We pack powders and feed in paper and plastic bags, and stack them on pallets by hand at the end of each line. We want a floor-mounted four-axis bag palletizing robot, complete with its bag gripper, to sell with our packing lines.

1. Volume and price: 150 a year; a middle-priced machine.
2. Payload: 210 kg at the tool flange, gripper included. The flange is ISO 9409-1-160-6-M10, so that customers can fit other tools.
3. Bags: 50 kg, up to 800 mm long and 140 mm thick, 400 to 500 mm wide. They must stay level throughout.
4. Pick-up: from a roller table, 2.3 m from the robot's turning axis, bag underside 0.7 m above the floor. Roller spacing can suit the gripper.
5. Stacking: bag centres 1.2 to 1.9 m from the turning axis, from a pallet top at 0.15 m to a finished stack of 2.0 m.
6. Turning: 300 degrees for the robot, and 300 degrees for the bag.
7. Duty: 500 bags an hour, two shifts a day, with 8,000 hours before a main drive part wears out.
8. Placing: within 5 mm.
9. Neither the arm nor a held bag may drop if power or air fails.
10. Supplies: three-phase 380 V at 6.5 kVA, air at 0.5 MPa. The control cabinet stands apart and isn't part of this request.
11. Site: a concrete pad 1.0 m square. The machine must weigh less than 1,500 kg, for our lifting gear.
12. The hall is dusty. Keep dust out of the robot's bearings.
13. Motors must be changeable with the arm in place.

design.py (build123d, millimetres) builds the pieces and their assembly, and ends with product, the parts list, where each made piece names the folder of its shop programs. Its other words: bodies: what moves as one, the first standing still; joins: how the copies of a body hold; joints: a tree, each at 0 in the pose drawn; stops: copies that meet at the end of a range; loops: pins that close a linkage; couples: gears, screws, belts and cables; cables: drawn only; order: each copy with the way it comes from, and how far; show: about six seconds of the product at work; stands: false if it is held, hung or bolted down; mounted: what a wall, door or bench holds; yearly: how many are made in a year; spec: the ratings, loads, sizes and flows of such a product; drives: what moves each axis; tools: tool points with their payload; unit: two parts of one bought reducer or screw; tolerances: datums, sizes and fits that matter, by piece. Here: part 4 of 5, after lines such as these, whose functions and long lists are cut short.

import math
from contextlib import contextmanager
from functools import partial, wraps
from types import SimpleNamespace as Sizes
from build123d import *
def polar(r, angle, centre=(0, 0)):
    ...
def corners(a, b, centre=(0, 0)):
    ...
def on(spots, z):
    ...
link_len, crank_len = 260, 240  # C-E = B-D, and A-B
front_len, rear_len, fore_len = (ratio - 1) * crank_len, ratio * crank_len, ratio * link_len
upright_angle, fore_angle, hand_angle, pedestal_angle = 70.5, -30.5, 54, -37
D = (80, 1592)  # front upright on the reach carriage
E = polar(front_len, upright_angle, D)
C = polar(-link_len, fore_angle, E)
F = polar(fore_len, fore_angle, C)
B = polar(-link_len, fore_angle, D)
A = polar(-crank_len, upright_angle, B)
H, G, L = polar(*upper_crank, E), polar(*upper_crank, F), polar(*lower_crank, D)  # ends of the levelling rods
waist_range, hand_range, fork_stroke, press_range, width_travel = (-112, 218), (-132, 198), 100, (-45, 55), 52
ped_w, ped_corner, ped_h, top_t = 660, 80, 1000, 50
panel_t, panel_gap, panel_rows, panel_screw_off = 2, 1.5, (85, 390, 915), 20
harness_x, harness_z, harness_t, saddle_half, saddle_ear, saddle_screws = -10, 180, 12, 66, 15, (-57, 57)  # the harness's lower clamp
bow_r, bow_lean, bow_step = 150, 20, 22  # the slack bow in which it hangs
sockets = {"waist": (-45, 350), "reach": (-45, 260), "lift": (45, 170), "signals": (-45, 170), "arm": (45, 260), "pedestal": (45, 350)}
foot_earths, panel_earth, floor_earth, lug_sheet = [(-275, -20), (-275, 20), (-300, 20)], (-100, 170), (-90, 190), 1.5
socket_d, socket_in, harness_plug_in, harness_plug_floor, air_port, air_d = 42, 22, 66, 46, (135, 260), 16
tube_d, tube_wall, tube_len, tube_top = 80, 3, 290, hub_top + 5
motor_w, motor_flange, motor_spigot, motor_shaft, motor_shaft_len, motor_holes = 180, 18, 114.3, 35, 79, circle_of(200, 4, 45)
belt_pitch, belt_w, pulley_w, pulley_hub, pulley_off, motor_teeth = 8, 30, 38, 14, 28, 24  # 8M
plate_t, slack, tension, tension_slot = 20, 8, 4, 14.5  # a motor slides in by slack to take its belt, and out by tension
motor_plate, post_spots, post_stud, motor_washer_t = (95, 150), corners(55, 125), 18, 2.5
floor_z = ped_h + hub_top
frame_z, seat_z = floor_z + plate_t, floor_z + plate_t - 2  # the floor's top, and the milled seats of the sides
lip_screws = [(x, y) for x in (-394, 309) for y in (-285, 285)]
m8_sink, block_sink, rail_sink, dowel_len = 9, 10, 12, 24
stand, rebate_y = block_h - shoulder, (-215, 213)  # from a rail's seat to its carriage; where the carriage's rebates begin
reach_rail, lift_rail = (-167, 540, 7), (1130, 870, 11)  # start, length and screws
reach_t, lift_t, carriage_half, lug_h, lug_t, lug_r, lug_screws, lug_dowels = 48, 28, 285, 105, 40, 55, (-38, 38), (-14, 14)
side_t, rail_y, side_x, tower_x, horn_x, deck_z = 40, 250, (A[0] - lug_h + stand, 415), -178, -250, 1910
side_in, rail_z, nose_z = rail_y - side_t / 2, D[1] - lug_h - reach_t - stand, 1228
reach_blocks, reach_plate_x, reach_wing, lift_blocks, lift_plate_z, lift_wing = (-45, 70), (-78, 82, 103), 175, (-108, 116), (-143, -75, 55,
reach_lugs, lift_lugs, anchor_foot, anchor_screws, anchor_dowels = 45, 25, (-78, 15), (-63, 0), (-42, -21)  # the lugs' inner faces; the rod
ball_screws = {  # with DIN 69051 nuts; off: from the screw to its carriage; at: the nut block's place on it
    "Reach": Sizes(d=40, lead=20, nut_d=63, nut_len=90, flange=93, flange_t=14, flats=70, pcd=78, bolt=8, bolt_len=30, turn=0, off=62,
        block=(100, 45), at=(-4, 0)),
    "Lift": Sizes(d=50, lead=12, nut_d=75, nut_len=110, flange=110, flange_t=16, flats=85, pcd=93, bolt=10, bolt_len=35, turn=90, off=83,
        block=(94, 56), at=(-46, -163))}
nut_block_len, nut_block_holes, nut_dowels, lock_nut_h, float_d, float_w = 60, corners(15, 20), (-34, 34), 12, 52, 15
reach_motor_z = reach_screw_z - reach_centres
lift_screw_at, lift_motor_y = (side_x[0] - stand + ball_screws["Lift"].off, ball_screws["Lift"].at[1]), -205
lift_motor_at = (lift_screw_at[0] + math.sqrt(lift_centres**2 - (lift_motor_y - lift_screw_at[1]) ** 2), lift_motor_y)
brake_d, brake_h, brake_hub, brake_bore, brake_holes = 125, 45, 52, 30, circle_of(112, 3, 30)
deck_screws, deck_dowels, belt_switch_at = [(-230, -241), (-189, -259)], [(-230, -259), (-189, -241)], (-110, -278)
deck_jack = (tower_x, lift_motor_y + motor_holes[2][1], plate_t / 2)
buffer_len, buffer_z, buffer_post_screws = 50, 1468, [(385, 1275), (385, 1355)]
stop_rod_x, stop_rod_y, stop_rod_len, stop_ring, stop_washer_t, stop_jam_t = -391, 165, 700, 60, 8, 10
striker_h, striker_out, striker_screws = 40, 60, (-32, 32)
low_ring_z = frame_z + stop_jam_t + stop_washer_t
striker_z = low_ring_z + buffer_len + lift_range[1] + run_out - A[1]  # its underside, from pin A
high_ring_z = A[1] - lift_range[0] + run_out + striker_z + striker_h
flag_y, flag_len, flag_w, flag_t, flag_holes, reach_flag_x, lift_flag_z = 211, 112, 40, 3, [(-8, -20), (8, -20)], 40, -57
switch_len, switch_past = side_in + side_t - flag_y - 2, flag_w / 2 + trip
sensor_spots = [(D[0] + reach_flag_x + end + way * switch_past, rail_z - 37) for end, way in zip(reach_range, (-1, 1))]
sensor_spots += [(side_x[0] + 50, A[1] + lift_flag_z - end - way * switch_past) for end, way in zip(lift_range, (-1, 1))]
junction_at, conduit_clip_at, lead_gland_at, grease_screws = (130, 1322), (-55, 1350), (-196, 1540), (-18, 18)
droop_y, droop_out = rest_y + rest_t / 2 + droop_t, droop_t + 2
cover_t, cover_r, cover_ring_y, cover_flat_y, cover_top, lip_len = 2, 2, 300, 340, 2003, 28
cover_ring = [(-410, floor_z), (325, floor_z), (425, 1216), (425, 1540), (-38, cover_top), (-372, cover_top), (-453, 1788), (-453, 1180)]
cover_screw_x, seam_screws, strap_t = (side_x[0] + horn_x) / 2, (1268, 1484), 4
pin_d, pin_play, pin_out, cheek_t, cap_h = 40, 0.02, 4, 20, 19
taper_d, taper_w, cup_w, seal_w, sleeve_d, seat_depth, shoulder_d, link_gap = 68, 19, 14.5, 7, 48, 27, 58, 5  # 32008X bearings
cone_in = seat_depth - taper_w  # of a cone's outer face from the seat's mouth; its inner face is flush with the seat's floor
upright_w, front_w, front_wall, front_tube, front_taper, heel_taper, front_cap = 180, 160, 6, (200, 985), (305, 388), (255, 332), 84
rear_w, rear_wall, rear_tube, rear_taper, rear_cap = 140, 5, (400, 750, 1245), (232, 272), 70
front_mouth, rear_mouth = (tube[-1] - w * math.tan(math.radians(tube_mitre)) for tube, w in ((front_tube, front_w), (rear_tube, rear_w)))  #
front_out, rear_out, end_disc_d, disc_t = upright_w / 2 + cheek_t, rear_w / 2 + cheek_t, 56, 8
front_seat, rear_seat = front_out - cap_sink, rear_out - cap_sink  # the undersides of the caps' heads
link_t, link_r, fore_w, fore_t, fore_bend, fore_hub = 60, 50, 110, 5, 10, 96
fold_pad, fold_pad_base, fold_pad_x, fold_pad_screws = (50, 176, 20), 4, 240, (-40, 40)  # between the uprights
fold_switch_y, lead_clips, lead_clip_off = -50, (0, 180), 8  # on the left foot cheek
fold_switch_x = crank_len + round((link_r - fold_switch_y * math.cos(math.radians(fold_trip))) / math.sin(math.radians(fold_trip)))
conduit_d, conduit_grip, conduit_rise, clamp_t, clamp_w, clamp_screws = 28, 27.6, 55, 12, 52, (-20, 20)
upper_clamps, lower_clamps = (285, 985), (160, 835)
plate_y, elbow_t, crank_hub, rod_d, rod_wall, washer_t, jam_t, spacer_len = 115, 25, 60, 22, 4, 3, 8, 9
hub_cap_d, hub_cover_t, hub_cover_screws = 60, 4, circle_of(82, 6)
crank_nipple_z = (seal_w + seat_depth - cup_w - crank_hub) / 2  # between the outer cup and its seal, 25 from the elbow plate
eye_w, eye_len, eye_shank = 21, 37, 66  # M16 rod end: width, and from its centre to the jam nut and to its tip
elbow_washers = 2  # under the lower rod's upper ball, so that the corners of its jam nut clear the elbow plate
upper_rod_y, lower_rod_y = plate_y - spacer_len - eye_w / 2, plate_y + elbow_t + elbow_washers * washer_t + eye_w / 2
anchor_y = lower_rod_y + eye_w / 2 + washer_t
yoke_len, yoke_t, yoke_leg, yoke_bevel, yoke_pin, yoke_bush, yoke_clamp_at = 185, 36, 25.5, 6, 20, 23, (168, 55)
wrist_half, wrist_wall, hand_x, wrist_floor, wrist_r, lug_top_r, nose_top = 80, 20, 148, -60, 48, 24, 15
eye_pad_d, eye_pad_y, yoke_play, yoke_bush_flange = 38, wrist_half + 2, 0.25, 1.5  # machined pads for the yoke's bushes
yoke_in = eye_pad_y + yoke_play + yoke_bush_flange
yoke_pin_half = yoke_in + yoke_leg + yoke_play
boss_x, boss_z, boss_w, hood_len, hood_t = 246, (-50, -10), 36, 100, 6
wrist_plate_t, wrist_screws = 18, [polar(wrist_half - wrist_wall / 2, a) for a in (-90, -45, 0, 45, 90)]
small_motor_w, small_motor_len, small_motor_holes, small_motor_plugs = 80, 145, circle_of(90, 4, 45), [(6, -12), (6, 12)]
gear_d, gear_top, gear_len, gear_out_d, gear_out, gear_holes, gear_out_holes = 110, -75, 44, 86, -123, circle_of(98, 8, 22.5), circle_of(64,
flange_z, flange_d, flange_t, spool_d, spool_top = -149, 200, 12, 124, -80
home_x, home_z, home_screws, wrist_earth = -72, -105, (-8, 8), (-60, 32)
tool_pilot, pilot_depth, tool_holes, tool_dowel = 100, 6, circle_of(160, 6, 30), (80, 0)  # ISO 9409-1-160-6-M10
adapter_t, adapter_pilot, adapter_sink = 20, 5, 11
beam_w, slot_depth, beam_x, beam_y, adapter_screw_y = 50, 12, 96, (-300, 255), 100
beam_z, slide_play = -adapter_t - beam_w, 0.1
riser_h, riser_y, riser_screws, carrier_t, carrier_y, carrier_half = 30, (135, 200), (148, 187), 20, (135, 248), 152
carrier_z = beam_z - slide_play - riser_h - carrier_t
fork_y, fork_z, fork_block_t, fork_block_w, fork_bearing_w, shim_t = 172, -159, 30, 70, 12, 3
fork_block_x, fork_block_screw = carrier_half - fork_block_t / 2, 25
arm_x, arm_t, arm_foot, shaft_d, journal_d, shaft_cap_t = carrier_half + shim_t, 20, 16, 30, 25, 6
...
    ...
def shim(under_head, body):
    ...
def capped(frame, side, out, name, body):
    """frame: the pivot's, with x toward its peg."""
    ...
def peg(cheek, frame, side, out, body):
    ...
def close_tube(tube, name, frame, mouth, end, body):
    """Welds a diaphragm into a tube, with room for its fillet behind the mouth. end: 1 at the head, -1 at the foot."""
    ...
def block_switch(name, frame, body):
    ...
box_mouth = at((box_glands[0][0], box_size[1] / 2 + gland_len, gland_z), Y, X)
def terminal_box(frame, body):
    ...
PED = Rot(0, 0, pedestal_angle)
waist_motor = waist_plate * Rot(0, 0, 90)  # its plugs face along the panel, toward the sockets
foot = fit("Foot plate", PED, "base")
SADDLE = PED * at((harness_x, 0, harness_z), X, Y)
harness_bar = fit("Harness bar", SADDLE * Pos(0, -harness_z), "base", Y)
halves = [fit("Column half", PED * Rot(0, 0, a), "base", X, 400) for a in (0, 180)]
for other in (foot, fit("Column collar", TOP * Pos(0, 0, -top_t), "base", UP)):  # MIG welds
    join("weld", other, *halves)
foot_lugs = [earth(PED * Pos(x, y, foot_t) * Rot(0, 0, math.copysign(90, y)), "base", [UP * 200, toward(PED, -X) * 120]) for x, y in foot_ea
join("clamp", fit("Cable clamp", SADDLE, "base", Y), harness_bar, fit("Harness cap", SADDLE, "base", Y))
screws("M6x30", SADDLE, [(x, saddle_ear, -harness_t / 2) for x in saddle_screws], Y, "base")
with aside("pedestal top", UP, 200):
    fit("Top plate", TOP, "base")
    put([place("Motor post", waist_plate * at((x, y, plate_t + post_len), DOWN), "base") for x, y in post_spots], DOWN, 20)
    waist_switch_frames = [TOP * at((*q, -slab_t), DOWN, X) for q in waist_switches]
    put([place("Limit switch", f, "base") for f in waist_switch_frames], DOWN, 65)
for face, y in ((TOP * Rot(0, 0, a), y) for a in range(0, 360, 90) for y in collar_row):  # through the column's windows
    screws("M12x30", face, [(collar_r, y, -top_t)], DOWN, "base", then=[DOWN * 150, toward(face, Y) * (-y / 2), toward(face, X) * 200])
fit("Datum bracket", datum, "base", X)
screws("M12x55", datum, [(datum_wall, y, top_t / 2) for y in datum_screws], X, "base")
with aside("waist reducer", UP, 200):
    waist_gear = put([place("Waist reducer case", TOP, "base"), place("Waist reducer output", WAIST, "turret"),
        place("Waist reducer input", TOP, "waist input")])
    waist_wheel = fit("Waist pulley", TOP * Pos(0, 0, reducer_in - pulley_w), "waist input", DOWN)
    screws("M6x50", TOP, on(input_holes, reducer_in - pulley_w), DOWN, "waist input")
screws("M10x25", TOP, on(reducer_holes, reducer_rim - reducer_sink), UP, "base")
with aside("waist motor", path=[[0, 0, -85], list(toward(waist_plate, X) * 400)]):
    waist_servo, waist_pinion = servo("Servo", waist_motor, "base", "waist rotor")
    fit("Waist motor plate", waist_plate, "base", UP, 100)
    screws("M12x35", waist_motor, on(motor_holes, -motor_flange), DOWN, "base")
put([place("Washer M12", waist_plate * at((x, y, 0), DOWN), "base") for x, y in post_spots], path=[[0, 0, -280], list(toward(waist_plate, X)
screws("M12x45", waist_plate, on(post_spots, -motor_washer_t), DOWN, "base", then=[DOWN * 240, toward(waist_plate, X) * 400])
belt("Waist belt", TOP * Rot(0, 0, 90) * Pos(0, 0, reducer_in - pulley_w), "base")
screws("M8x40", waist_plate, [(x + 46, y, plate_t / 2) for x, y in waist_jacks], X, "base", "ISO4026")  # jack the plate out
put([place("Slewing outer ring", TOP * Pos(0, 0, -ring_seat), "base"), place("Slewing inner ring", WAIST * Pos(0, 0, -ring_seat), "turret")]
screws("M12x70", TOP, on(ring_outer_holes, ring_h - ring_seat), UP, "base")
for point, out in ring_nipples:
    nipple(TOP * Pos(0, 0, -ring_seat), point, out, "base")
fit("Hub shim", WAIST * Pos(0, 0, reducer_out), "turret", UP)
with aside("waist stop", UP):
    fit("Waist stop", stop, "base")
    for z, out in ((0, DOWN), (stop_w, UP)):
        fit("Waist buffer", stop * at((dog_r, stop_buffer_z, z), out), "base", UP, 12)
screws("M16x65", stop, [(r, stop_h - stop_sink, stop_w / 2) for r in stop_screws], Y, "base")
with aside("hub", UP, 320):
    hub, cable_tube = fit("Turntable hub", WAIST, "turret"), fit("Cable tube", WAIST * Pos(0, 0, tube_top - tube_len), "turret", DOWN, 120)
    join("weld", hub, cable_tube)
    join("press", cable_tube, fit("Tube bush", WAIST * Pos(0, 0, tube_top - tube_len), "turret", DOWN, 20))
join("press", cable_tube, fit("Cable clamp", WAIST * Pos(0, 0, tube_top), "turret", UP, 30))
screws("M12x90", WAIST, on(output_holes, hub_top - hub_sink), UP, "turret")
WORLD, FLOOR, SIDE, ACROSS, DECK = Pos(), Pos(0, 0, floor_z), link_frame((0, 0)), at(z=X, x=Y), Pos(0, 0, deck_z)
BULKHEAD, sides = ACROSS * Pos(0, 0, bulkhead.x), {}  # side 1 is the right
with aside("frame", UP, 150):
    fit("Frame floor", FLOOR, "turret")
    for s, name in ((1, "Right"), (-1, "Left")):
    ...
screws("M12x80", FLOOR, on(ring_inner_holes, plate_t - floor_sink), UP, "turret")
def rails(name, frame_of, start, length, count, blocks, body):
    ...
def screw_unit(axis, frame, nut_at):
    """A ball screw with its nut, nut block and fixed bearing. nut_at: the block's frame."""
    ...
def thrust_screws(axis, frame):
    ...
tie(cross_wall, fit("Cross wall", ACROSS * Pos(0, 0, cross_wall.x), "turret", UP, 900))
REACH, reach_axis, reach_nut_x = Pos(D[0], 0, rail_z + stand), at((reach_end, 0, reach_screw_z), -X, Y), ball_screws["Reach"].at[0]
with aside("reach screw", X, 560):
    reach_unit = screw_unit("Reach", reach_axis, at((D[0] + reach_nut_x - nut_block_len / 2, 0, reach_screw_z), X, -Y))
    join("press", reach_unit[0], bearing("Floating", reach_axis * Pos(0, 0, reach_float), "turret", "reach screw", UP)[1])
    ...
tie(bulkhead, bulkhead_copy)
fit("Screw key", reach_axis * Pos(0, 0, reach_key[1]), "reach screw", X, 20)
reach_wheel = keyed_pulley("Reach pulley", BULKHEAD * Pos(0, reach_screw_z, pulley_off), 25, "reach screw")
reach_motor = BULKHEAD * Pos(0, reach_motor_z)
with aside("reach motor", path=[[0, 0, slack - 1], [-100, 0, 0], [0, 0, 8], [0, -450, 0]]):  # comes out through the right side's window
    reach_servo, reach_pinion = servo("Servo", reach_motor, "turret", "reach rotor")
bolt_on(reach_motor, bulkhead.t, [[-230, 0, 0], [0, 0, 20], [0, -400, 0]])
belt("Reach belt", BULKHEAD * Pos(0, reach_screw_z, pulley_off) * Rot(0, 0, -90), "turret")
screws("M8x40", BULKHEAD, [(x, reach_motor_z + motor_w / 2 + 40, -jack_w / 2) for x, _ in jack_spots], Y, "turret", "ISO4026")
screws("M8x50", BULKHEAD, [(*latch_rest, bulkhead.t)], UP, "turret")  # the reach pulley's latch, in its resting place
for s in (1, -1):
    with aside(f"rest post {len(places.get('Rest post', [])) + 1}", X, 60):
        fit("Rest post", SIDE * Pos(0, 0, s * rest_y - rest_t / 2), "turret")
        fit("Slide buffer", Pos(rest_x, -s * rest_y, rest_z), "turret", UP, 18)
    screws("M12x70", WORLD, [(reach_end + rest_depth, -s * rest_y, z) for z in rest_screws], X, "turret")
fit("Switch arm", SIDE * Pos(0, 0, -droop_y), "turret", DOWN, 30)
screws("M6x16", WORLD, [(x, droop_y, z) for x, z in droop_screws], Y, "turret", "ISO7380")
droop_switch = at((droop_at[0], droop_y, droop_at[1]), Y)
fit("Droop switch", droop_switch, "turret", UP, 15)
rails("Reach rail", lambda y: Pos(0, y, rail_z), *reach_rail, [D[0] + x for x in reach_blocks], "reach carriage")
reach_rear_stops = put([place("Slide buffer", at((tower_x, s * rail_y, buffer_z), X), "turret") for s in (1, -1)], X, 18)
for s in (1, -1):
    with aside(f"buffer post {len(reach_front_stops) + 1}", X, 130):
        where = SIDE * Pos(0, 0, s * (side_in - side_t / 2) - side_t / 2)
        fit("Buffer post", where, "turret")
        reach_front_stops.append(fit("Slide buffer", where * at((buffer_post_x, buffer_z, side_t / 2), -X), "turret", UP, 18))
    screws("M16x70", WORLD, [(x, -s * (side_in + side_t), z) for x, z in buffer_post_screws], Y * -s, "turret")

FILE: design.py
def lugs_on(pivot, inner, t, body):
    """Dowels and screws two lugs to a carriage so thick. Gives each with the frame of its outer face."""
    found = []
    for s in (1, -1):
        where = facing(pivot, s, inner) * Rot(0, 0, 0 if s > 0 else 180)
        with aside(f"lug {len(places.get('Pivot lug', [])) + 1}", toward(where, Y), 20):
            lug = fit("Pivot lug", where, body)
            dowels(lug, where, [(x, -lug_h, lug_t / 2) for x in lug_dowels], -Y, body)
            join("press", lug, fit("Shaft seal", facing(where, -1, -seal_w), body, UP, 10))
            nipple(where, lug_nipple, Y, body)
        screws(f"M16x{t + 27}", where, [(x, -lug_h - t, lug_t / 2) for x in lug_screws], -Y, body)
        found.append((lug, facing(pivot, s, inner + lug_t)))
    return found


def flag(frame, body):
    fit("Switch flag", frame, body, UP)
    screws("M5x10", frame, on(flag_holes, flag_t), UP, body)


def greaser(frame, body):
    """Feeds a carriage's four blocks and its ball nut; its nipple is reached through the covers' slot."""
    fit("Grease distributor", frame, body, UP)
    screws("M5x30", frame, [(0, y, 20) for y in grease_screws], UP, body)
    return frame


AT_A, AT_D, SHORT = link_frame(A), link_frame(D), link_frame(B, fore_angle)
FRONT, REAR, FORE = link_frame(D, upright_angle), link_frame(A, upright_angle), link_frame(C, fore_angle)
with aside("reach carriage", UP, 150):
    reach_plate = fit("Reach carriage", REACH, "reach carriage")
    front_lugs = lugs_on(AT_D, reach_lugs, reach_t, "reach carriage")
    anchor = AT_D * Pos(0, 0, -anchor_y - elbow_t)
    with aside("rod anchor", UP, 20):
        dowels(fit("Rod anchor", anchor, "reach carriage"), anchor, [(x, -lug_h, elbow_t / 2) for x in anchor_dowels], -Y, "reach carriage")
    screws("M12x65", anchor, [(x, -lug_h - reach_t, elbow_t / 2) for x in anchor_screws], -Y, "reach carriage")
    flag(REACH * at((reach_flag_x, flag_y, 0), DOWN, -X), "reach carriage")
    reach_grease = greaser(REACH * at((reach_plate_x[1], 0, reach_t / 2), X, DOWN), "reach carriage")
screws("M8x45", REACH, on(block_screws(reach_blocks), reach_t - block_sink), UP, "reach carriage")
screws("M12x65", REACH, on(round_about(ball_screws["Reach"].at, nut_block_holes), reach_t), UP, "reach carriage")

LIFT, lift_axis = at((side_x[0] - stand, 0, A[1]), -X, UP), Pos(*lift_screw_at, floor_z)
with aside("lift screw", UP, 900):
    lift_unit = screw_unit("Lift", lift_axis, Pos(*lift_screw_at, A[1] + ball_screws["Lift"].at[0] - nut_block_len / 2) * Rot(0, 0, -90))
thrust_screws("Lift", lift_axis)
rails("Lift rail", lambda y: at((side_x[0], y, 0), -X, UP), *lift_rail, [A[1] + z for z in lift_blocks], "lift carriage")

# ---------------------------------------------------------------- pantograph; the lift carriage, rear upright and short link are pinned together on the bench
AT_B, AT_C, AT_E, AT_F = (link_frame(q) for q in (B, C, E, F))
REAR_HEAD, FRONT_HEAD = REAR * Pos(rear_len, 0) * Rot(0, 0, 180), FRONT * Pos(front_len, 0) * Rot(0, 0, 180)
with aside("lift carriage", -X, 500):
    fit("Lift carriage", LIFT, "lift carriage")
    rear_lugs = lugs_on(AT_A * Rot(0, 0, -90), lift_lugs, lift_t, "lift carriage")
    flag(LIFT * at((lift_flag_z, flag_y, 0), DOWN, -X), "lift carriage")
    lift_grease = greaser(LIFT * Pos(0, 0, lift_t), "lift carriage")
    fit("Middle sleeve", AT_A * Pos(0, 0, -sleeves["Middle sleeve"] / 2), "rear upright", UP, 110)
    for lug, mouth in rear_lugs:
        taper_bearing(mouth, lug, "lift carriage", "rear upright")
    with aside("rear upright", toward(REAR, X), 420):
        stub, tube = fit("Foot tube", REAR, "rear upright"), fit("Rear tube", REAR, "rear upright", X)
        join("weld", stub, tube)
        close_tube(stub, "Foot diaphragm", REAR, rear_tube[0], -1, "rear upright")
        close_tube(tube, "Rear diaphragm", REAR, rear_mouth, 1, "rear upright")
        for s in (1, -1):
            low = fit("Foot cheek" if s > 0 else "Left foot cheek", REAR * Pos(0, 0, s * (rear_w + cheek_t) / 2 - cheek_t / 2), "rear upright", UP * s)
            high = fit("Rear cheek", facing(REAR_HEAD, s, upright_w / 2), "rear upright", UP)
            join("weld", low, stub, tube)
            join("weld", tube, high)
            for cheek_copy, pivot, out in ((low, REAR, rear_out), (low, REAR * Pos(crank_len, 0), rear_out), (high, REAR_HEAD, front_out)):
                peg(cheek_copy, pivot, s, out, "rear upright")
    with aside("short link", toward(SHORT, X), 200):
        short_link = fit("Short link", SHORT, "short link")
        for x, pin_body in ((0, "rear upright"), (link_len, "front upright")):
            bearing_pair(SHORT * Pos(x, 0), short_link, link_t, "Link spacer", "short link", pin_body)
            nipple(SHORT, (x, link_r, 0), Y, "short link")
        for s in (1, -1):
            fit("Link sleeve", facing(SHORT, s, link_t / 2 - cone_in), "rear upright", UP, 12)
    for pivot in (REAR, REAR * Pos(crank_len, 0)):
        fit("Short pin", pivot, "rear upright", UP, 200)
        for s in (1, -1):
            capped(pivot, s, rear_seat, "Rear cap", "rear upright")
    fold_switch = REAR * at((fold_switch_x, fold_switch_y, -rear_out), DOWN, -X)  # x runs down the cheek
    fit("Fold switch", fold_switch, "rear upright", UP, 65)
    for x in lead_clips:
        where = fold_switch * Pos(fold_switch_x - x, -lead_clip_off)
        fit("Lead clip", where, "rear upright", UP, 10)
        screws("M4x12", where, [(0, 0, lead_clip_t)], UP, "rear upright")
screws("M8x25", LIFT, on(block_screws(lift_blocks), lift_t - block_sink), UP, "lift carriage")
screws("M12x30", LIFT, on(round_about(ball_screws["Lift"].at, nut_block_holes), lift_t - 13), UP, "lift carriage")
strikers, low_rings, high_rings = [], [], []
for x, y in stop_rods:
    striker = Pos(side_x[0] - stand - lift_t, y, A[1] + striker_z)
    with aside(f"stop rod {len(strikers) + 1}", UP, 30):
        stop_rod = fit("Stop rod", Pos(x, y, floor_z + 1 + stop_rod_len), "turret")
        for name, z in (("Stop jam nut", frame_z), ("Stop washer", frame_z + stop_jam_t)):
            fit(name, Pos(x, y, z), "turret", UP, stop_rod_len)
        low_rings.append(fit("Buffer ring", Pos(x, y, low_ring_z), "turret", UP, stop_rod_len))
        strikers.append(fit("Striker", striker, "lift carriage", UP, stop_rod_len))
        high_rings.append(fit("Buffer ring", Pos(x, y, high_ring_z), "turret", UP, 100))
        join("press", stop_rod, low_rings[-1], high_rings[-1])
        for name, z in (("Stop washer", buffer_len), ("Stop nut", buffer_len + stop_washer_t)):
            fit(name, Pos(x, y, high_ring_z + z), "turret", UP, 50)
    screws("M16x85", striker, [(-striker_out, k, striker_h / 2) for k in striker_screws], -X, "lift carriage")

for s, (lug, mouth) in zip((1, -1), front_lugs):
    fit("Lug sleeve", facing(AT_D, s, link_t / 2 - cone_in), "front upright", UP, 70)
    taper_bearing(mouth, lug, "reach carriage", "front upright")
with aside("front upright", toward(FRONT, X), 300):
    tube = fit("Front tube", FRONT, "front upright")
    close_tube(tube, "Front diaphragm", FRONT, front_tube[0], -1, "front upright")
    close_tube(tube, "Front diaphragm", FRONT, front_mouth, 1, "front upright")
    for name, end in (("Heel cheek", FRONT), ("Front cheek", FRONT_HEAD)):
        for s in (1, -1):
            join("weld", tube, cheek_copy := fit(name, facing(end, s, upright_w / 2), "front upright", UP))
            peg(cheek_copy, end, s, front_out, "front upright")
    pad_at = FRONT * at((fold_pad_x, front_w / 2, 0), Y, X)
    fit("Fold pad", pad_at, "front upright", UP, 20)
    screws("M6x12", pad_at, [(0, y, fold_pad_base) for y in fold_pad_screws], UP, "front upright")
fit("Long pin", AT_D, "front upright", UP, 240)
for s in (1, -1):
    capped(FRONT, s, front_seat, "Front cap", "front upright")

fore_seats = [("Elbow", "rear upright"), ("Elbow", "front upright"), ("Wrist", "wrist")]
with aside("forearm", toward(FRONT, X), 250):
    left_web = fit("Forearm side", FORE * Pos(0, 0, -fore_w / 2), "forearm")
    strips = [fit(name, FORE, "forearm", UP) for name in ("Forearm back", "Forearm belly")]
    right_web = fit("Forearm side", FORE * Pos(0, 0, fore_w / 2 - fore_t), "forearm", UP)
    hubs = [fit(f"{name} hub", FORE * Pos(x, 0), "forearm", UP, 190) for x, (name, _) in zip(fore_pins, fore_seats)]
    for web in (left_web, right_web):
        join("weld", web, *strips, *hubs)
    for x, hub, (name, pin_body) in zip(fore_pins, hubs, fore_seats):
        bearing_pair(FORE * Pos(x, 0), hub, hub_lengths[name], f"{name} spacer", "forearm", pin_body)
        nipple(FORE, (x, -fore_hub / 2, 0), -Y, "forearm")
fit("Long pin", AT_C, "rear upright", UP, 240)
fit("Elbow pin", AT_E, "front upright", UP, 300)
for s in (1, -1):
    capped(REAR_HEAD, s, front_seat, "Rear cap", "rear upright")
capped(FRONT_HEAD, 1, front_seat, "Front cap", "front upright")
shim(facing(FRONT_HEAD, -1, front_seat), "front upright")
fit("Elbow sleeve", facing(FRONT_HEAD, -1, front_seat), "front upright", UP, 110)
CRANK = AT_E * Pos(0, 0, -plate_y - crank_hub / 2)
with aside("elbow plate", Y, 70):
    hub = fit("Crank hub", CRANK, "elbow plate")
    join("weld", hub, fit("Elbow plate", AT_E * Pos(0, 0, -plate_y - elbow_t), "elbow plate", UP, 40))
    bearing_pair(CRANK, hub, crank_hub, "Link spacer", "elbow plate", "front upright", covered=True)
    nipple(CRANK, (0, -fore_hub / 2, crank_nipple_z), -Y, "elbow plate")
    hub_end = facing(CRANK, -1, crank_hub / 2)
    fit("Hub cover", hub_end, "elbow plate", UP, 10)
    screws("M5x10", hub_end, on(hub_cover_screws, hub_cover_t), UP, "elbow plate")
capped(AT_E, -1, plate_y + crank_hub + hub_cap_gap, "Hub cap", "front upright")

# ---------------------------------------------------------------- the lift's brake and motor; the motor comes out sideways once a cover is off
lift_motor, lift_head = DECK * Pos(*lift_motor_at), DECK * Pos(*lift_screw_at)
fit("Screw key", lift_axis * Pos((brake_bore - 25) / 2, 0, brake_key[1]), "lift screw", X, 20)
join("press", lift_unit[0], fit("Screw brake hub", lift_head, "lift screw", UP, 130))
dowels(sides[1], DECK, on(deck_dowels, 0), UP, "turret")
with aside("lift deck", UP, 140):
    fit("Lift deck", DECK, "turret")
    fit("Screw brake", lift_head, "turret", DOWN)
    screws("M6x60", lift_head, on(brake_holes, -brake_h), DOWN, "turret")
screws("M10x40", DECK, on(deck_screws, plate_t), UP, "turret")
join("press", lift_unit[0], bearing("Floating", lift_axis * Pos(0, 0, lift_float), "turret", "lift screw", UP, 90)[1])
with aside("lift motor", path=[[0, 0, -85], [0, -300, 0]]):
    lift_servo, lift_pinion = servo("Lift servo", lift_motor, "turret", "lift rotor")
bolt_on(lift_motor, plate_t, [[0, 0, -240], [0, -300, 0]])
fit("Screw key", lift_axis * Pos(0, 0, lift_key[1]), "lift screw", X, 20)
lift_wheel = keyed_pulley("Lift pulley", lift_head * Pos(0, 0, pulley_off), 25, "lift screw")
belt("Lift belt", DECK * at((*lift_screw_at, pulley_off), UP, Vector(*lift_motor_at) - Vector(*lift_screw_at)), "turret")
screws("M8x35", DECK, [(lift_motor_at[0] + motor_holes[2][0] - 41, *deck_jack[1:])], -X, "turret", "ISO4026")
belt_watch = DECK * at((*belt_switch_at, plate_t), DOWN, -X)
block_switch("Belt switch", belt_watch, "turret")

# ---------------------------------------------------------------- wrist
WRIST = Pos(F[0], 0, F[1])
AXIS = WRIST * Pos(hand_x, 0)
HAND = AXIS * Rot(0, 0, hand_angle)
hand_motor = AXIS * at((0, 0, wrist_floor), DOWN, X)
with aside("wrist", X, 200):
    fit("Wrist plate", AXIS, "wrist")
    hand_gear = put([place("Hand reducer case", AXIS, "wrist"), place("Hand reducer output", HAND, "hand"),
        place("Hand reducer input", AXIS, "hand rotor")], DOWN)
    screws("M5x50", AXIS, on(gear_holes, gear_top - gear_len + 5.5), DOWN, "wrist")
    with aside("hand motor", UP, 50):
        hand_servo = put([place("Hand servo", hand_motor, "wrist"), place("Hand servo shaft", hand_motor, "hand rotor")])
        fit("Hand key", hand_motor * Pos(0, 0, small_key[0]), "hand rotor", X, 20)
    screws("M6x20", AXIS, on(small_motor_holes, wrist_floor + 0.1 * small_motor_w), UP, "wrist")
    wrist_lug = earth(AXIS * Pos(*wrist_earth, wrist_floor) * Rot(0, 0, -90), "wrist")
    wrist = fit("Wrist housing", WRIST, "wrist", UP, 180)
    screws("M8x25", AXIS, on(wrist_screws, wrist_floor - wrist_plate_t + m8_sink), DOWN, "wrist")
    home = AXIS * Pos(home_x, 0, wrist_floor - wrist_plate_t)
    block_switch("Home switch", home, "wrist")
    fit("Conduit fitting", WRIST * Pos(boss_x, 0, boss_z[1]), "wrist", UP, 20)
    tool_flange = fit("Tool flange", HAND, "hand", DOWN)
    screws("M8x25", HAND, on(gear_out_holes, flange_z + pilot_depth + m8_sink), DOWN, "hand")
fit("Wrist pin", AT_F, "wrist", UP, 170)
for s in (1, -1):
    join("press", wrist, capped(AT_F, s, wrist_half - disc_t, "End disc", "wrist"))

# ---------------------------------------------------------------- levelling rods
LOWER, UPPER = link_frame(L, upright_angle) * Pos(0, 0, -lower_rod_y), link_frame(H, fore_angle) * Pos(0, 0, -upper_rod_y)
YOKE = at((G[0], 0, G[1]), toward(FORE, -Y), toward(FORE, -X))


def rod_end(frame, body, ball_body):
    with aside(f"rod end {len(places.get('Rod end', [])) + 1}", toward(frame, -X), 40):
        eye, _ = put([place("Rod end", frame, body), place("Rod end ball", frame, ball_body)])
        for s in (1, -1):
            join("glue", eye, fit("Rod boot", facing(frame, s, 7.5), body, UP, 10))
        fit("Jam nut", frame * at((eye_len, 0, 0), X, Y), body, UP, 40)


def clamp_cap(frame, body):
    copy = fit("Clamp cap", frame, body, Y, 20)
    screws("M5x30", frame, [(x, clamp_cap_h, clamp_t / 2) for x in clamp_screws], Y, body, finish="zinc steel")
    return copy


def conduit_clamps(rod, spots, body):
    frames = [rod * at((x, 0, 0), -X, UP) for x in spots]
    for where in frames[::-1]:
        fit("Conduit clamp", where, body, UP, spots[-1])
        screws("M6x8", where, [(0, -rod_d / 2 - 8, clamp_t / 2)], -Y, body, "ISO4026")
        clamp_cap(where * Pos(0, conduit_rise), body)
    return frames


with aside("lower rod", toward(LOWER, X), 120):
    fit("Lower rod", LOWER, "lower rod")
    low_clamps = conduit_clamps(LOWER, lower_clamps, "lower rod")
    rod_end(LOWER, "lower rod", "reach carriage")
    rod_end(LOWER * Pos(front_len, 0) * Rot(0, 0, 180), "lower rod", "elbow plate")
fit("Washer M16", LOWER * Pos(0, 0, -eye_w / 2 - washer_t), "reach carriage", Y)
screws("M16x70", LOWER, [(0, 0, lower_rod_y - anchor_y - elbow_t)], DOWN, "reach carriage")

fit("Anchor nut", LOWER * Pos(0, 0, eye_w / 2), "reach carriage", path=[[0, -23, 0], list(toward(LOWER, X) * 80), [0, 15, 0], [400, 0, 0]])
for k in range(elbow_washers):
    fit("Washer M16", LOWER * Pos(front_len, 0, eye_w / 2 + k * washer_t), "elbow plate", X)
screws("M16x45", LOWER, [(front_len, 0, -eye_w / 2)], DOWN, "elbow plate")
conduit_end = YOKE * at((yoke_clamp_at[0] + end_seal_len / 2, yoke_clamp_at[1], -yoke_t / 2), -X, Y)
with aside("upper rod", toward(UPPER, Y), 120):
    fit("Upper rod", UPPER, "upper rod")
    high_clamps = conduit_clamps(UPPER, upper_clamps, "upper rod")
    rod_end(UPPER, "upper rod", "elbow plate")
    fit("Yoke stud", UPPER * at((upper_rod_end + 34, 0, 0), X, Y), "upper rod", UP, 40)
    fit("Jam nut", UPPER * at((upper_rod_end, 0, 0), X, Y), "upper rod", UP, 40)
    yoke = fit("Rod yoke", YOKE, "upper rod", -X, 40)
    for s in (1, -1):
        bush_at = YOKE * at((0, s * yoke_in, 0), Y * s)
        bush = fit("Yoke bush", bush_at, "upper rod", DOWN, 30)
        join("press", yoke, bush, fit("Pin O-ring", bush_at * Pos(0, 0, 21), "upper rod", UP, 30))
        join("press", bush, fit("Flange O-ring", bush_at * Pos(0, 0, -yoke_bush_flange - 0.2), "upper rod", DOWN, 30))
    end_seal = fit("End seal", conduit_end, "upper rod", Y, 30)
    join("clamp", clamp_cap(conduit_end * Pos(0, 0, (end_seal_len - clamp_t) / 2), "upper rod"), end_seal)
join("press", wrist, fit("Yoke pin", link_frame(G), "wrist", UP, 230))
for s in (1, -1):
    fit("Washer M12", facing(link_frame(G), s, yoke_pin_half), "wrist", UP, 10)
    screws("M12x16", facing(link_frame(G), s, yoke_pin_half), [(0, 0, motor_washer_t)], UP, "wrist", finish="zinc steel")
fit("Eye spacer", UPPER * Pos(0, 0, upper_rod_y - plate_y), "elbow plate", Y)
screws("M16x55", UPPER, [(0, 0, eye_w / 2)], UP, "elbow plate", finish="zinc steel")

# ---------------------------------------------------------------- gripper
TOOL = HAND * Pos(0, 0, flange_z)
forks = {"left": TOOL, "right": TOOL * Rot(0, 0, 180)}
shafts = {name: frame * at((0, fork_y, fork_z), X, Y) for name, frame in forks.items()}
stroke_way = Vector(0, fork_y + lever_pin[0] - anchor_pin[0], fork_z + lever_pin[1] - anchor_pin[1]).normalized()
barrels = {name: frame * at((cylinder_x, *anchor_pin), X, stroke_way) for name, frame in forks.items()}
box_plate = TOOL * at((0, beam_y[0], box_z), -Y, X)
gripper_box, valves = box_plate * Pos(0, 0, end_plate_t), TOOL * Pos(0, valve_y, -adapter_t)
cylinders, knobs, tie_rods, presses = {}, {}, {}, []
with aside("adapter", DOWN, 30):
    join("press", fit("Adapter plate", TOOL, "hand"), fit("Dowel", TOOL * Pos(*tool_dowel, -14), "hand", UP, 20))
screws("M10x20", TOOL, on(tool_holes, adapter_sink - adapter_t), DOWN, "hand")


def keyed_arm(name, plate, hub_name, hub_at, d, fork, travel):
    """An arm or lever is welded to its hub, and goes on over its key."""
    _, high, deep = key_size(d)
    fit("Fork key", hub_at * Pos((d - journal_d) / 2, 0, fork_hub_len / 2), fork, X, 20)
    with aside(f"{name.lower()} {len(places.get(name, [])) + 1}", toward(hub_at, UP), travel):
        join("weld", fit(name, plate, fork), hub := fit(hub_name, hub_at, fork, UP, 30))
    screws("M6x8", hub_at, [(d / 2 - deep + high + 8, 0, fork_hub_screw)], X, fork, "ISO4026")
    return hub


def fork_shaft(shaft, fork, carrier):
    spindle, lever_at = fit("Fork shaft", shaft, fork), shaft * Pos(0, 0, lever_x)
    keyed_arm("Fork lever", lever_at, "Lever hub", lever_at, shaft_d, fork, 200)
    screws("M6x12", lever_at, [(0, -shaft_d / 2 - 12, fork_hub_screw)], -Y, fork, "ISO4026")
    for s in (1, -1):
        block_at = shaft * Rot(0, 90 - 90 * s, 0) * Pos(0, 0, carrier_half - fork_block_t)
        block = fit("Fork bearing block", block_at, carrier, UP, 70)
        join("press", block, bearing("Fork", block_at * Pos(0, 0, fork_block_t - fork_bearing_w), carrier, fork, UP)[0])
        fit("Fork spacer", facing(shaft, s, carrier_half), fork, UP, 30)
        arm_at, cap_at = shaft * Pos(0, 0, s * (arm_x + arm_t / 2) - arm_t / 2), facing(shaft, s, arm_x + fork_hub_len)
        join("press", spindle, keyed_arm("Swing arm", arm_at, "Arm hub", facing(shaft, s, arm_x), journal_d, fork, 50))
        fit("Shaft cap", cap_at, fork, UP, 10)
        screws("M8x20", cap_at, [(0, 0, shaft_cap_t)], UP, fork, "ISO10642")


def fork_unit(name, frame):
    """A carrier with its sliders, shaft and cylinder."""
    body, fork, plate, eye = f"{name} carrier", f"{name} fork", frame * Pos(0, 0, carrier_z), frame * at((eye_post_x, *anchor_pin), X, Y)
    fit("Fork carrier", plate, body)
    for s in (1, -1):
        fit("Riser", plate * Pos(s * beam_x, 0, carrier_t), body, UP)
        fit("Slider", plate * Pos(s * beam_x, 0, carrier_t + riser_h), body, UP)
        screws("M8x60", plate, [(s * beam_x, y, 0) for y in riser_screws], DOWN, body)
        fit("Tie clamp", plate * Pos(s * tie_x, tie_clamp_y, carrier_t), body, UP)
        screws("M6x30", plate, [(s * tie_x, tie_clamp_y, 0)], DOWN, body)
    fit("Eye post", eye, body, Y)
    screws("M8x40", plate, on(eye_post_spots, 0), DOWN, body)
    with aside(f"{name} shaft", path=[[0, 0, -5], list(toward(frame, -Y) * 12), [0, 0, -120]]):
        fork_shaft(shafts[name], fork, body)
    screws("M8x25", plate, on(corners(fork_block_x, fork_block_screw, (0, fork_y)), carrier_t - m8_sink), UP, body)
    with aside(f"{name} cylinder", UP):
        cylinders[name] = put([place("Fork cylinder", barrels[name], f"{name} barrel"), place("Fork cylinder rod", barrels[name], f"{name} piston")])
        for x in piston_ends:
            join("clamp", cylinders[name][0], fit("Cylinder switch", barrels[name] * Pos(x, 0) * switch_turn, f"{name} barrel", X, 330))
    fit("Anchor screw", facing(eye, -1), body, UP, 62)
    fit("Eye screw", shafts[name] * Pos(*lever_pin, lever_x + lever_t), fork, UP, 40)


switch_turn, holders = Rot(35, 0, 0), {1: TOOL * Pos(beam_x + beam_w / 2, 0), -1: TOOL * Rot(0, 0, 180) * Pos(beam_x + beam_w / 2, 0)}
with aside("gripper", DOWN, 80):
    fit("Valve island", valves, "hand")
    beams = []
    for s in (1, -1):
        beams.append(fit("Cross beam", TOOL * at((s * beam_x, 0, beam_z + beam_w / 2), Y, -X), "hand", -Y, 20))
        fit("T-nut", valves * at((s * beam_x, 0, -4), DOWN, -X), "hand", Y, 80)
        screws("M8x20", valves, [(s * beam_x, 0, 10)], UP, "hand")
        for y in (-press_screw_y, press_screw_y):
            fit("T-nut", TOOL * Pos(s * beam_x, y, beam_z + 4), "hand", Y, beam_y[1] - y + 15)
        fit("T-nut", holders[s] * at((-4, 0, beam_z + beam_w / 2), -X, UP), "hand", Y, 320)
        fit("Rod holder", holders[s], "hand", X)
        screws("M8x45", holders[s], [(holder_size[0], 0, beam_z + beam_w / 2)], X, "hand")
    for name, frame in forks.items():
        with aside(f"{name} unit", toward(frame, Y), 560):
            fork_unit(name, frame)
    fit("Box plate", box_plate, "hand", UP)
    for s, beam in zip((1, -1), beams):
        screws("M8x20", TOOL, [(s * beam_x, beam_y[0] - end_plate_t, beam_z + beam_w / 2)], -Y, "hand")
        join("press", beam, fit("Beam cap", TOOL * at((s * beam_x, beam_y[1], beam_z + beam_w / 2), Y, X), "hand", UP, 20))
        tie_rods[s] = fit("Tie rod", TOOL * at((s * tie_x, 0, tie_z), Y, -X), "hand", UP, tie_len)
        screws("M6x8", TOOL, [(s * tie_x, 0, tie_z - tie_d / 2 - 8)], DOWN, "hand", "ISO4026")
        for name, y in zip(forks, (tie_clamp_y, -tie_clamp_y)):
            knobs[name, s] = fit("Star knob", TOOL * Pos(s * tie_x, y, tie_z + tie_d / 2 - tie_flat + knob_stud), f"{name} carrier", UP, 20)
        cylinder = TOOL * Pos(s * beam_x, 0, beam_z)
        presses.append(put([place("Press cylinder", cylinder, "hand"), place("Press slider", cylinder, "press")], DOWN))
        screws("M8x130", cylinder, [(0, y, press_sink - press_body[2]) for y in (-press_screw_y, press_screw_y)], DOWN, "hand")
    with aside("press plate", DOWN):
        join("glue", fit("Press plate", TOOL * Pos(0, 0, press_z), "press"), fit("Press pad", TOOL * Pos(0, 0, press_z - press_t), "press", DOWN))
    screws("M6x16", TOOL, on(press_spots, press_z - press_t), DOWN, "press", "ISO10642", "stainless steel")
    terminal_box(gripper_box, "hand")
screws("M8x55", TOOL, on(corners(beam_x, adapter_screw_y), beam_z + slot_depth), DOWN, "hand")
for name, frame in forks.items():
    bar, fork, tine_z = frame * at((0, fork_y + bar_out, fork_z + bar_z), -Y, X), f"{name} fork", bar_t - groove
    with aside(f"{name} tines", path=[list(toward(bar, UP) * 3), [0, 0, -200]]):
        fit("Tine bar", bar, fork)
        put([place("Tine", bar * Pos(x, 0, tine_z), fork) for x in tine_spots], toward(bar, UP), 20)
        fit("Bag guard", bar * Pos(0, 0, tine_z + tine_t), fork, UP, 220)
        screws("M8x25", bar, [(x, 0, tine_z + tine_t + guard_t) for x in tine_spots], UP, fork, "ISO7380", "stainless steel")
    screws("M10x30", bar, [(s * (arm_x + arm_t / 2), 0, -arm_foot) for s in (1, -1)], DOWN, fork)

# ---------------------------------------------------------------- switches, covers and panels
switch_frames = [at((x, side_in + side_t, z), Y) for x, z in sensor_spots]
put([place("Limit switch", f, "turret") for f in switch_frames], Y, 65)
frame_box, clip = at((junction_at[0], side_in + side_t, junction_at[1]), Y, UP), at((conduit_clip_at[0] - 25, side_in + side_t, conduit_clip_at[1]), Y, X)
terminal_box(frame_box, "turret")
lead_gland = at((lead_gland_at[0], side_in, lead_gland_at[1]), -Y, X)
fit("Lead gland", lead_gland, "turret", UP, 12)
fit("Conduit clip", clip, "turret", UP)
screws("M6x20", clip, [(25, 0, 8)], UP, "turret")
for s, name in ((1, "Right"), (-1, "Left")):
    with aside(f"{name} cover", -Y * s, 360):
        band, side = fit(f"{name} cover band", SIDE, "turret"), fit(f"{name} cover side", SIDE, "turret", UP * s)
        join("weld", band, side)
        for corner, which in (("Front cover corner", front_corner), ("Rear cover corner", rear_corner)):
            plane = corner_facet(*which, s)[0]
            where = SIDE * plane.location * Pos(0, 0, -cover_t * (s < 0))
            join("weld", fit(corner, where, "turret", UP * s, 20), band, side)
        if s > 0:
            join("weld", band, fit("Seam strap", ACROSS * Pos(0, 0, cover_ring[2][0]), "turret", X, 30))
    screws("M6x16", FLOOR, [(x, y, -cover_t) for x, y in lip_screws if y * s < 0], DOWN, "turret", "ISO7380")
    screws("M6x12", WORLD, [(cover_screw_x, -s * rail_y, cover_top + cover_t)], UP, "turret", "ISO7380", RED)
screws("M6x10", ACROSS, [(0, z, cover_ring[2][0] + cover_t) for z in seam_screws], UP, "turret", "ISO7380", "zinc steel")
REAR_FACE = PED * Rot(0, 0, 180)
socket_frames = {use: REAR_FACE * at((ped_w / 2, *q), X) for use, q in (sockets | {"air": air_port}).items()}
for turn in (180, 0, 90, 270):
    face = PED * Rot(0, 0, turn)
    if turn == 180:
        with aside("connector panel", toward(face, X), 80):
            fit("Connector panel", face, "base")
            for where, name in zip(socket_frames.values(), [f"{use.capitalize()} socket" for use in sockets] + ["Air coupling"]):
                fit(name, where, "base", UP, 30)
                fit("Socket nut" if "socket" in name else "Air coupling nut", facing(where, -1, panel_t), "base", UP, 30)
            panel_lug = face * at((ped_w / 2 - panel_t, *panel_earth), -X, -Y)  # on a patch that is masked from the powder
            screws("M6x12", face, [(ped_w / 2, *panel_earth)], X, "base", finish="zinc steel")
            fit("Earth lug", panel_lug, "base", UP, 20)
            fit("Earth nut", panel_lug * Pos(0, 0, lug_sheet), "base", UP, 20)
        put([place("Harness plug", facing(socket_frames[use], -1), "base") for use in sockets], toward(face, -X), 20)  # by hand, through the side windows
    else:
        fit("Pedestal panel", face, "base", X)
    for points, out in panel_screws(0):
        screws("M6x10", face, points, out, "base", "ISO7380", "zinc steel")


# ================================================================ cables
# The isolator, four servo drives, PLC and safety relay stand in a cabinet of their own, where each rail has its breaker. The robot works behind a fence;
#   gate switches and stop buttons open a two-channel circuit that removes the drives' torque and drops the brakes.
# Supply rails: 400 V class three-phase from the drives (waist and reach 28 A peak on 4 x 2.5 mm2, lift 41 A peak on 4 x 4 mm2, hand 9 A peak on 4 x 1 mm2);
#   24 V 5 A for the brakes, on a pair in each motor cable; 5 V 0.2 A for each encoder, from its drive; 24 V for switches and valves, fused 1 A on each board;
#   air at 0.5 MPa.
# Waist, reach and lift sockets: each motor's windings, earth and brake. The lift's brake pair also feeds the screw brake, so the two close together.
#   A 6 mm2 earth bonds pedestal and connector panel, and crosses the slewing ring to the frame.
# Pedestal socket: the waist's encoder, thermal protector and two limit switches.
# Signals socket: the encoders and thermal protectors of reach and lift, and the frame's junction board (four limit switches, and the belt, fold and droop
#   switches). Limit switches go to their drive's overtravel inputs, and master the axes. The fold and droop switches open the stop circuit whether the axes
#   are mastered or not, until a release key lets the arm be jogged back; so does the belt switch, like a following error.
# Arm socket and air coupling: the arm conduit, with the wrist's earth, the hand's motor, brake, encoder and home switch, and signals and air for the gripper.
#   The gripper's board reads the fork cylinders' four switches and feeds three solenoids (PLC outputs): two on the fork valve, which stays put if power fails
#   and locks the cylinders if the air does, and one on the press valve.
# To renew the waist belt, pull the four plugs and the air hose of the harness, undo its earth lug and the saddle's cap, and pass the belt over its free end.
cables, bend = [], 3.6  # radius of a bend, in diameters
EARTH, HOSE, GREASE, lug_end = "#8fb52a plastic", "#2a5fb0 plastic", "#d8d2b8 plastic", (22, 0, 4.5)


def via(body, frame, *points):
    """Corners of a cable's way."""
    return [(body, (frame * Pos(Vector(q))).position) for q in points]


def station(body, point, way):
    return [body, [round(v, 2) for v in point], [round(v, 3) for v in way.normalized()]]


def cable(d, *runs, finish=RUBBER, radius=None):
    """Lays a cable straight from corner to corner, and bends it round each."""
    corners, through = [q for run in runs for q in run], []
    ways = [(b - a).normalized() for (_, a), (_, b) in zip(corners, corners[1:])]
    for (body, here), before, after in zip(corners, ways[:1] + ways, ways + ways[-1:]):
        half, r = math.radians(before.get_angle(after)) / 2, radius or bend * d
        lead, crown = r * math.tan(half), r / math.cos(half) - r
        stations = [(here, after)] if half < 0.01 else [(here - before * lead, before), (here + (after - before).normalized() * crown, before + after),
            (here + after * lead, after)]
        through += [station(body, q, way) for q, way in stations]
    cables.append({"d": d, "finish": finish, "through": through})


below, inside, on_wrist, on_hand = partial(via, "base", PED), partial(via, "turret", WORLD), partial(via, "wrist", WRIST), partial(via, "hand", TOOL)


def from_socket(use, across=0, up=0, run=40):
    """Out of the plug on the inside of a socket."""
    y, z = sockets[use]
    return below(*((depth - ped_w / 2, across - y, z + up) for depth in (harness_plug_floor, harness_plug_in + run)))


def bow_frames():
    """Sections of the harness, from the saddle up to where it meets the waist's axis. It is laid untwisted at the middle of the waist's swing,
    so its torsion-rated cables turn 165 degrees each way in more than 1,000 of free length, and the bow gives them over 100 of slack."""
    twist, corner_r = sum(waist_range) / 2, bow_r / math.cos(math.radians(bow_step / 2))
    spots = [(*polar(corner_r, a, (harness_x + 10, harness_z + bow_r)), -a) for a in range(bow_step // 2 - 90, bow_lean, bow_step)]
    spots.append((0, spots[-1][1] + spots[-1][0] / math.tan(math.radians(bow_lean)), -bow_lean / 2))
    height = ped_h + tube_top - spots[0][1]
    return [PED * Pos(x, 0, z) * Rot(0, lean, 0) * Rot(0, 0, twist * (1 - (z - spots[0][1]) / height) - pedestal_angle) for x, z, lean in spots]


def up_the_waist(name, run, high):
    """From a corner so far before the lower clamp, round the bow and through the upper clamp to a corner at that height."""
    x, y, _ = waist_cables[name]
    bow = [q for frame in bow_frames() for q in via("base", frame, (x, y, 0))]
    return via("base", SADDLE, (x, y, -run), (x, y, 0)) + bow + inside((x, y, ped_h + tube_top - 30), (x, y, high))


def plug(body, motor, length, z, run):
    return via(body, motor, (112 + run, 0, z - length), (112, 0, z - length))


def gland(body, box, k, run, off=0, rise=0):
    """In through a gland, or the plug, to the board's terminals."""
    x, side = box_glands[k][:2]
    half = box_size[1] / 2
    return via(body, box, *((x + off, side * y, z) for y, z in ((half + gland_len + run, gland_z + rise), (half - 8, gland_z + rise), (terminal_y, board_z + 11 + rise))))


def lug(body, frame, run):
    return via(body, frame, Vector(lug_end) + X * run, lug_end)


# ---------------------------------------------------------------- in the pedestal and the housing
cable(13, from_socket("waist", -3, 3, 50), plug("base", waist_motor, short_motor, 75, 100))
cable(8, from_socket("pedestal", 5, 0, 110), plug("base", waist_motor, short_motor, 20, 45))
for where, up in zip(waist_switch_frames, (-4, 4)):
    cable(4, from_socket("pedestal", -6, up, 30 - 2 * up), via("base", where, (0, 0, 560 - 5 * up), (0, 0, 12)))
cable(13, from_socket("reach"), up_the_waist("reach power", 60, 1180), inside((30, 215, reach_motor_z)), plug("turret", reach_motor, short_motor, 75, 103))
cable(8, from_socket("signals", 3, 9), up_the_waist("reach encoder", 60, 1175), inside((60, 160, reach_motor_z)),
    plug("turret", reach_motor, short_motor, 20, 48))
cable(15, from_socket("lift", 4), up_the_waist("lift power", 80, 1200), inside((70, -314, 1215), (135, -314, 1620)),
    plug("turret", lift_motor, long_motor, 75, 93))
cable(8, from_socket("signals", -5, -7), below((-130, 0, 135)), up_the_waist("lift encoder", 35, 1190), inside((30, -314, 1200), (95, -314, 1600)),
    plug("turret", lift_motor, long_motor, 20, 53))
cable(6, from_socket("lift", -10), up_the_waist("brake", 80, 1180), inside((-70, -200, 1275), (-185, -223, 1275)),
    via("turret", lift_head, *((*polar(r, -45), -30) for r in (86, brake_d / 2))))
cable(8, from_socket("signals", 7, -3), up_the_waist("signals", 60, 1150),
    inside((75, 20, 1150), (100, 200, 1170), (130, 303, 1190), (320, 303, 1250)), gland("turret", frame_box, 0, 120))
for where, k, off, way in zip(switch_frames, (3, 3, 2, 2), (-2.5, 2.5, 2.5, -2.5),
        ([], [(277, 300, 1400), (25, 300, 1400)], [(-190, 285, 1326), (-20, 285, 1326)], [(-150, 285, 1318), (-20, 285, 1318)])):
    cable(4, via("turret", where, (0, 0, 12), (0, 0, 30)), inside(*way), gland("turret", frame_box, k, 36, off))
cable(4, via("turret", belt_watch, (0, -16, -30), (0, -32, -30)),
    inside((-70, -310, 1175), (-85, -150, 1160), (-85, 100, 1145), (10, 200, 1165), (10, 303, 1175)), gland("turret", frame_box, 1, 50, -3))
cable(lead_d, via("turret", droop_switch, (0, 0, switch_len - droop_out + 12), (0, 0, 170)), inside((-5, 322, 1420), (-5, 322, 1291.5)),
    gland("turret", frame_box, 1, 25, 1.5, 2.5))
# the fold switch's lead hangs in a loop that rolls with the lift's travel
clip_z, loop_z = lead_clip_t + lead_d / 2, 1260
cable(lead_d, via("rear upright", fold_switch, (0, 0, 12), (0, 0, 27), (30, 0, 27), (80, 0, clip_z), (fold_switch_x + 20, 0, clip_z)),
    inside(*((lead_gland_at[0], y, loop_z + z) for y, z in ((93, 30), (122, 0), (160, 0), (189, 30)))), via("turret", lead_gland, (0, 0, 41), (0, 0, -61)),
    inside((-120, 291, 1380), (-120, 278, 1345), (-120, 278, 1291.5), (-20, 278, 1291.5)), gland("turret", frame_box, 1, 25, 1.5, -2.5))
cable(6, from_socket("waist", 8, -6, 25), below((-240, 125, 280)), lug("base", foot_lugs[1], 70), finish=EARTH)
cable(6, lug("base", foot_lugs[2], 100)[::-1], below((-270, 150, panel_earth[1])), lug("base", panel_lug, 25), finish=EARTH)
cable(6, lug("base", foot_lugs[0], 50)[::-1], below((-100, -110, 150)), up_the_waist("earth", 40, 1150), inside((-65, 60, 1165), (-20, 130, 1140)),
    lug("turret", floor_lug, 48), finish=EARTH)

# ---------------------------------------------------------------- up the arm
# The conduit, of 23 bore, is laid in split clamps on the two levelling rods, clear of the folding links. It hangs in a loop at the shoulder and at the elbow.
shoulder_loop = [("turret", -160, 312, -150), ("turret", -60, 312, -30), ("turret", -125, 305, 105)]  # from pin D
elbow_loop = [("lower rod", -267, lower_rod_y, -100), ("lower rod", -150, 240, -90), ("elbow plate", -30, 220, -215), ("elbow plate", 150, 215, -215),
    ("upper rod", 255, 195, 20), ("upper rod", 320, 95.5, 79)]  # from pin E


def hanging(corners, pivot):
    return [q for body, *corner in corners for q in via(body, Pos(pivot[0], 0, pivot[1]), corner)]


def gripped(body, frames):
    return [q for where in frames for q in via(body, where, (0, conduit_rise, clamp_t / 2))]


# the air hose enters the conduit through a branch piece
cable(8, via("base", socket_frames["air"], (0, 0, -12), (0, 0, -60)), from_socket("arm", run=25)[1:], finish=HOSE)
cable(conduit_d, from_socket("arm", run=55), up_the_waist("arm", 55, 1210), via("turret", clip, (0, 140, clip_out), (0, 0, clip_out)),
    hanging(shoulder_loop, D), via("lower rod", low_clamps[0], (0, conduit_rise, 130)), gripped("lower rod", low_clamps),
    hanging(elbow_loop, E), gripped("upper rod", high_clamps), via("upper rod", high_clamps[1], (0, conduit_rise, -28)),
    via("upper rod", conduit_end, (0, 0, -32), (0, 0, 0)), radius=3.3 * conduit_d)

# ---------------------------------------------------------------- in the wrist, where the leads pass over the yoke's pin
loop_d, branch, hose_branch = 19, (boss_x, 0, 105), (0, -20, 140)


def wrist_lead(name, *runs, **more):
    x, y, d = wrist_leads[name]
    cable(d, via("upper rod", conduit_end, (x, y, 0), (x, y, end_seal_len + 30)), *runs, **more)


for name, (x, y) in zip(("encoder", "motor"), small_motor_plugs[::-1]):
    wrist_lead(name, via("wrist", hand_motor, (x, y, -212), (x, y, -small_motor_len - 8)))
wrist_lead("earth", on_wrist((150, -44, 158), (146, -48, -10)), lug("wrist", wrist_lug, 55), finish=EARTH)

wrist_lead("home", on_wrist((156, -50, 150), (156, -54, -30), (72, -54, -54)), via("wrist", home, (0, -50, -30), (0, -16, -30)))
# the gripper's lead and air hose join the loop above its fitting; a plug and a push-in coupling free the gripper
wrist_lead("gripper", on_wrist((163, 0, 160), (212, -5, 55), branch))
wrist_lead("air", on_wrist((160, 36, 148), (216, 14, 45), branch), finish=HOSE)
gripper_plug = gripper_box * box_mouth
arch = [station(*q, UP) for q in on_wrist((boss_x, 0, boss_z[1]), branch)]
for point, way in (((0, 55, 395), -Y), ((0, -50, 260), DOWN), (hose_branch, Y - 3 * UP), ((0, 0, 55), DOWN), ((0, 0, 15), DOWN)):  # the crown turns with the hand
    arch.append(station(*via("hand", gripper_plug, point)[0], toward(gripper_plug, way)))
cables.append({"d": loop_d, "finish": RUBBER, "through": arch})

# ---------------------------------------------------------------- on the gripper; the hoses have slack for the carriers' travel
hose_z, valve_side = 8, 33


def to_valve(s, x, y):
    """Along the outside of a beam, and in to the side of the valves."""
    return on_hand((s * x, y, hose_z), (s * valve_side, y, hose_z))


def port(name, x, run):
    return via(f"{name} barrel", barrels[name], (x, 23, 0), (x + run, 23, 0))


cable(6, gland("hand", gripper_box, 0, 15))
cable(8, via("hand", gripper_plug, hose_branch, (55, 0, 45)), on_hand((137, -250, hose_z)), to_valve(1, 137, 200), finish=HOSE)
cable(6, gland("hand", gripper_box, 1, 30)[::-1],
    on_hand((-90, -341, -156), (-90, -341, hose_z), (-136, -220, hose_z), (-136, 134, 2), (-24, 134, 2), (-24, 158, 2)))  # solenoids
rear_end, front_end = 28, piston_shut + 25
cable(6, port("left", rear_end, -80), on_hand((60, -250, 25), (127, -150, hose_z)), to_valve(1, 127, 185), finish=HOSE)
cable(6, port("left", front_end, 10), on_hand((36, 143, -42), (42, 143, 45), (24, 195, 45), (24, 195, 14)), finish=HOSE)
cable(6, port("right", rear_end, -160), on_hand((-24, 330, 16), (-24, 274, hose_z)), finish=HOSE)
cable(6, port("right", front_end, 140), on_hand((-60, -190, 25), (-127, -140, 16)), to_valve(-1, 127, 185), finish=HOSE)
for s, name in ((1, "left"), (-1, "right")):
    for k, z in enumerate((-50, -press_body[2] + 15)):
        cable(6, on_hand(*((s * x, 45 - 12 * k, high) for x, high in ((beam_x + press_body[0] / 2, beam_z + z), (160 + 10 * k, beam_z + z), (160 + 10 * k, hose_z)))),
            to_valve(s, 155 + 10 * k, 215 + 15 * k), finish=HOSE)
    for x, off in zip(piston_ends, (-2, 2)):
        lane, y = 14 + 4 * s + off, s * (anchor_pin[0] + x)
        cable(3, via(f"{name} barrel", barrels[name] * Pos(x, 0) * switch_turn, (-13 * s, -barrel_d / 2 - 4, 0), (-26 * s, -barrel_d / 2 - 4, 0)),
            on_hand((lane, y - 45, -132), (lane, -290, -132), (16 + 16 * s + off, -310, -152)), gland("hand", gripper_box, 2 + (s > 0), 26, off))

# ---------------------------------------------------------------- grease lines, one to each guide block and ball nut
reach_feeds = [[(92, 130, 32), (118, 170, -14), (118, 216, -14)], [(92, 140, 16), (92, 140, -19), (-93, 140, -19), (-93, 216, -19)]]
lift_feeds = [[(-8, 125, 38), (72, 125, 38), (72, 125, -10), (10, 125, -10), (10, 250, -10), (-52, 250, -10)],
    [(8, 115, 38), (80, 115, 38), (80, 115, -18), (68, 216, -18)]]
nut_feeds = [[(92, -55, 24), (100, -100, 24), (100, -100, -19), (33, -100, -19), (33, -100, -62), (33, -46.5, -62)],
    [(0, -120, 38), (88, -120, 38), (88, -120, -10), (24, -135, -10), (24, -163, -38), (0, -163, -38)]]
for body, frame, block, feeds, nut in zip(("reach carriage", "lift carriage"), (REACH, LIFT), (reach_grease, lift_grease), (reach_feeds, lift_feeds), nut_feeds):
    for (x, end), way in zip(grease_outlets, feeds + [[(a, -b, c) for a, b, c in way] for way in feeds] + [nut]):
        cable(4, via(body, block, (x, end * 38, 10)), via(body, frame, *way), finish=GREASE)
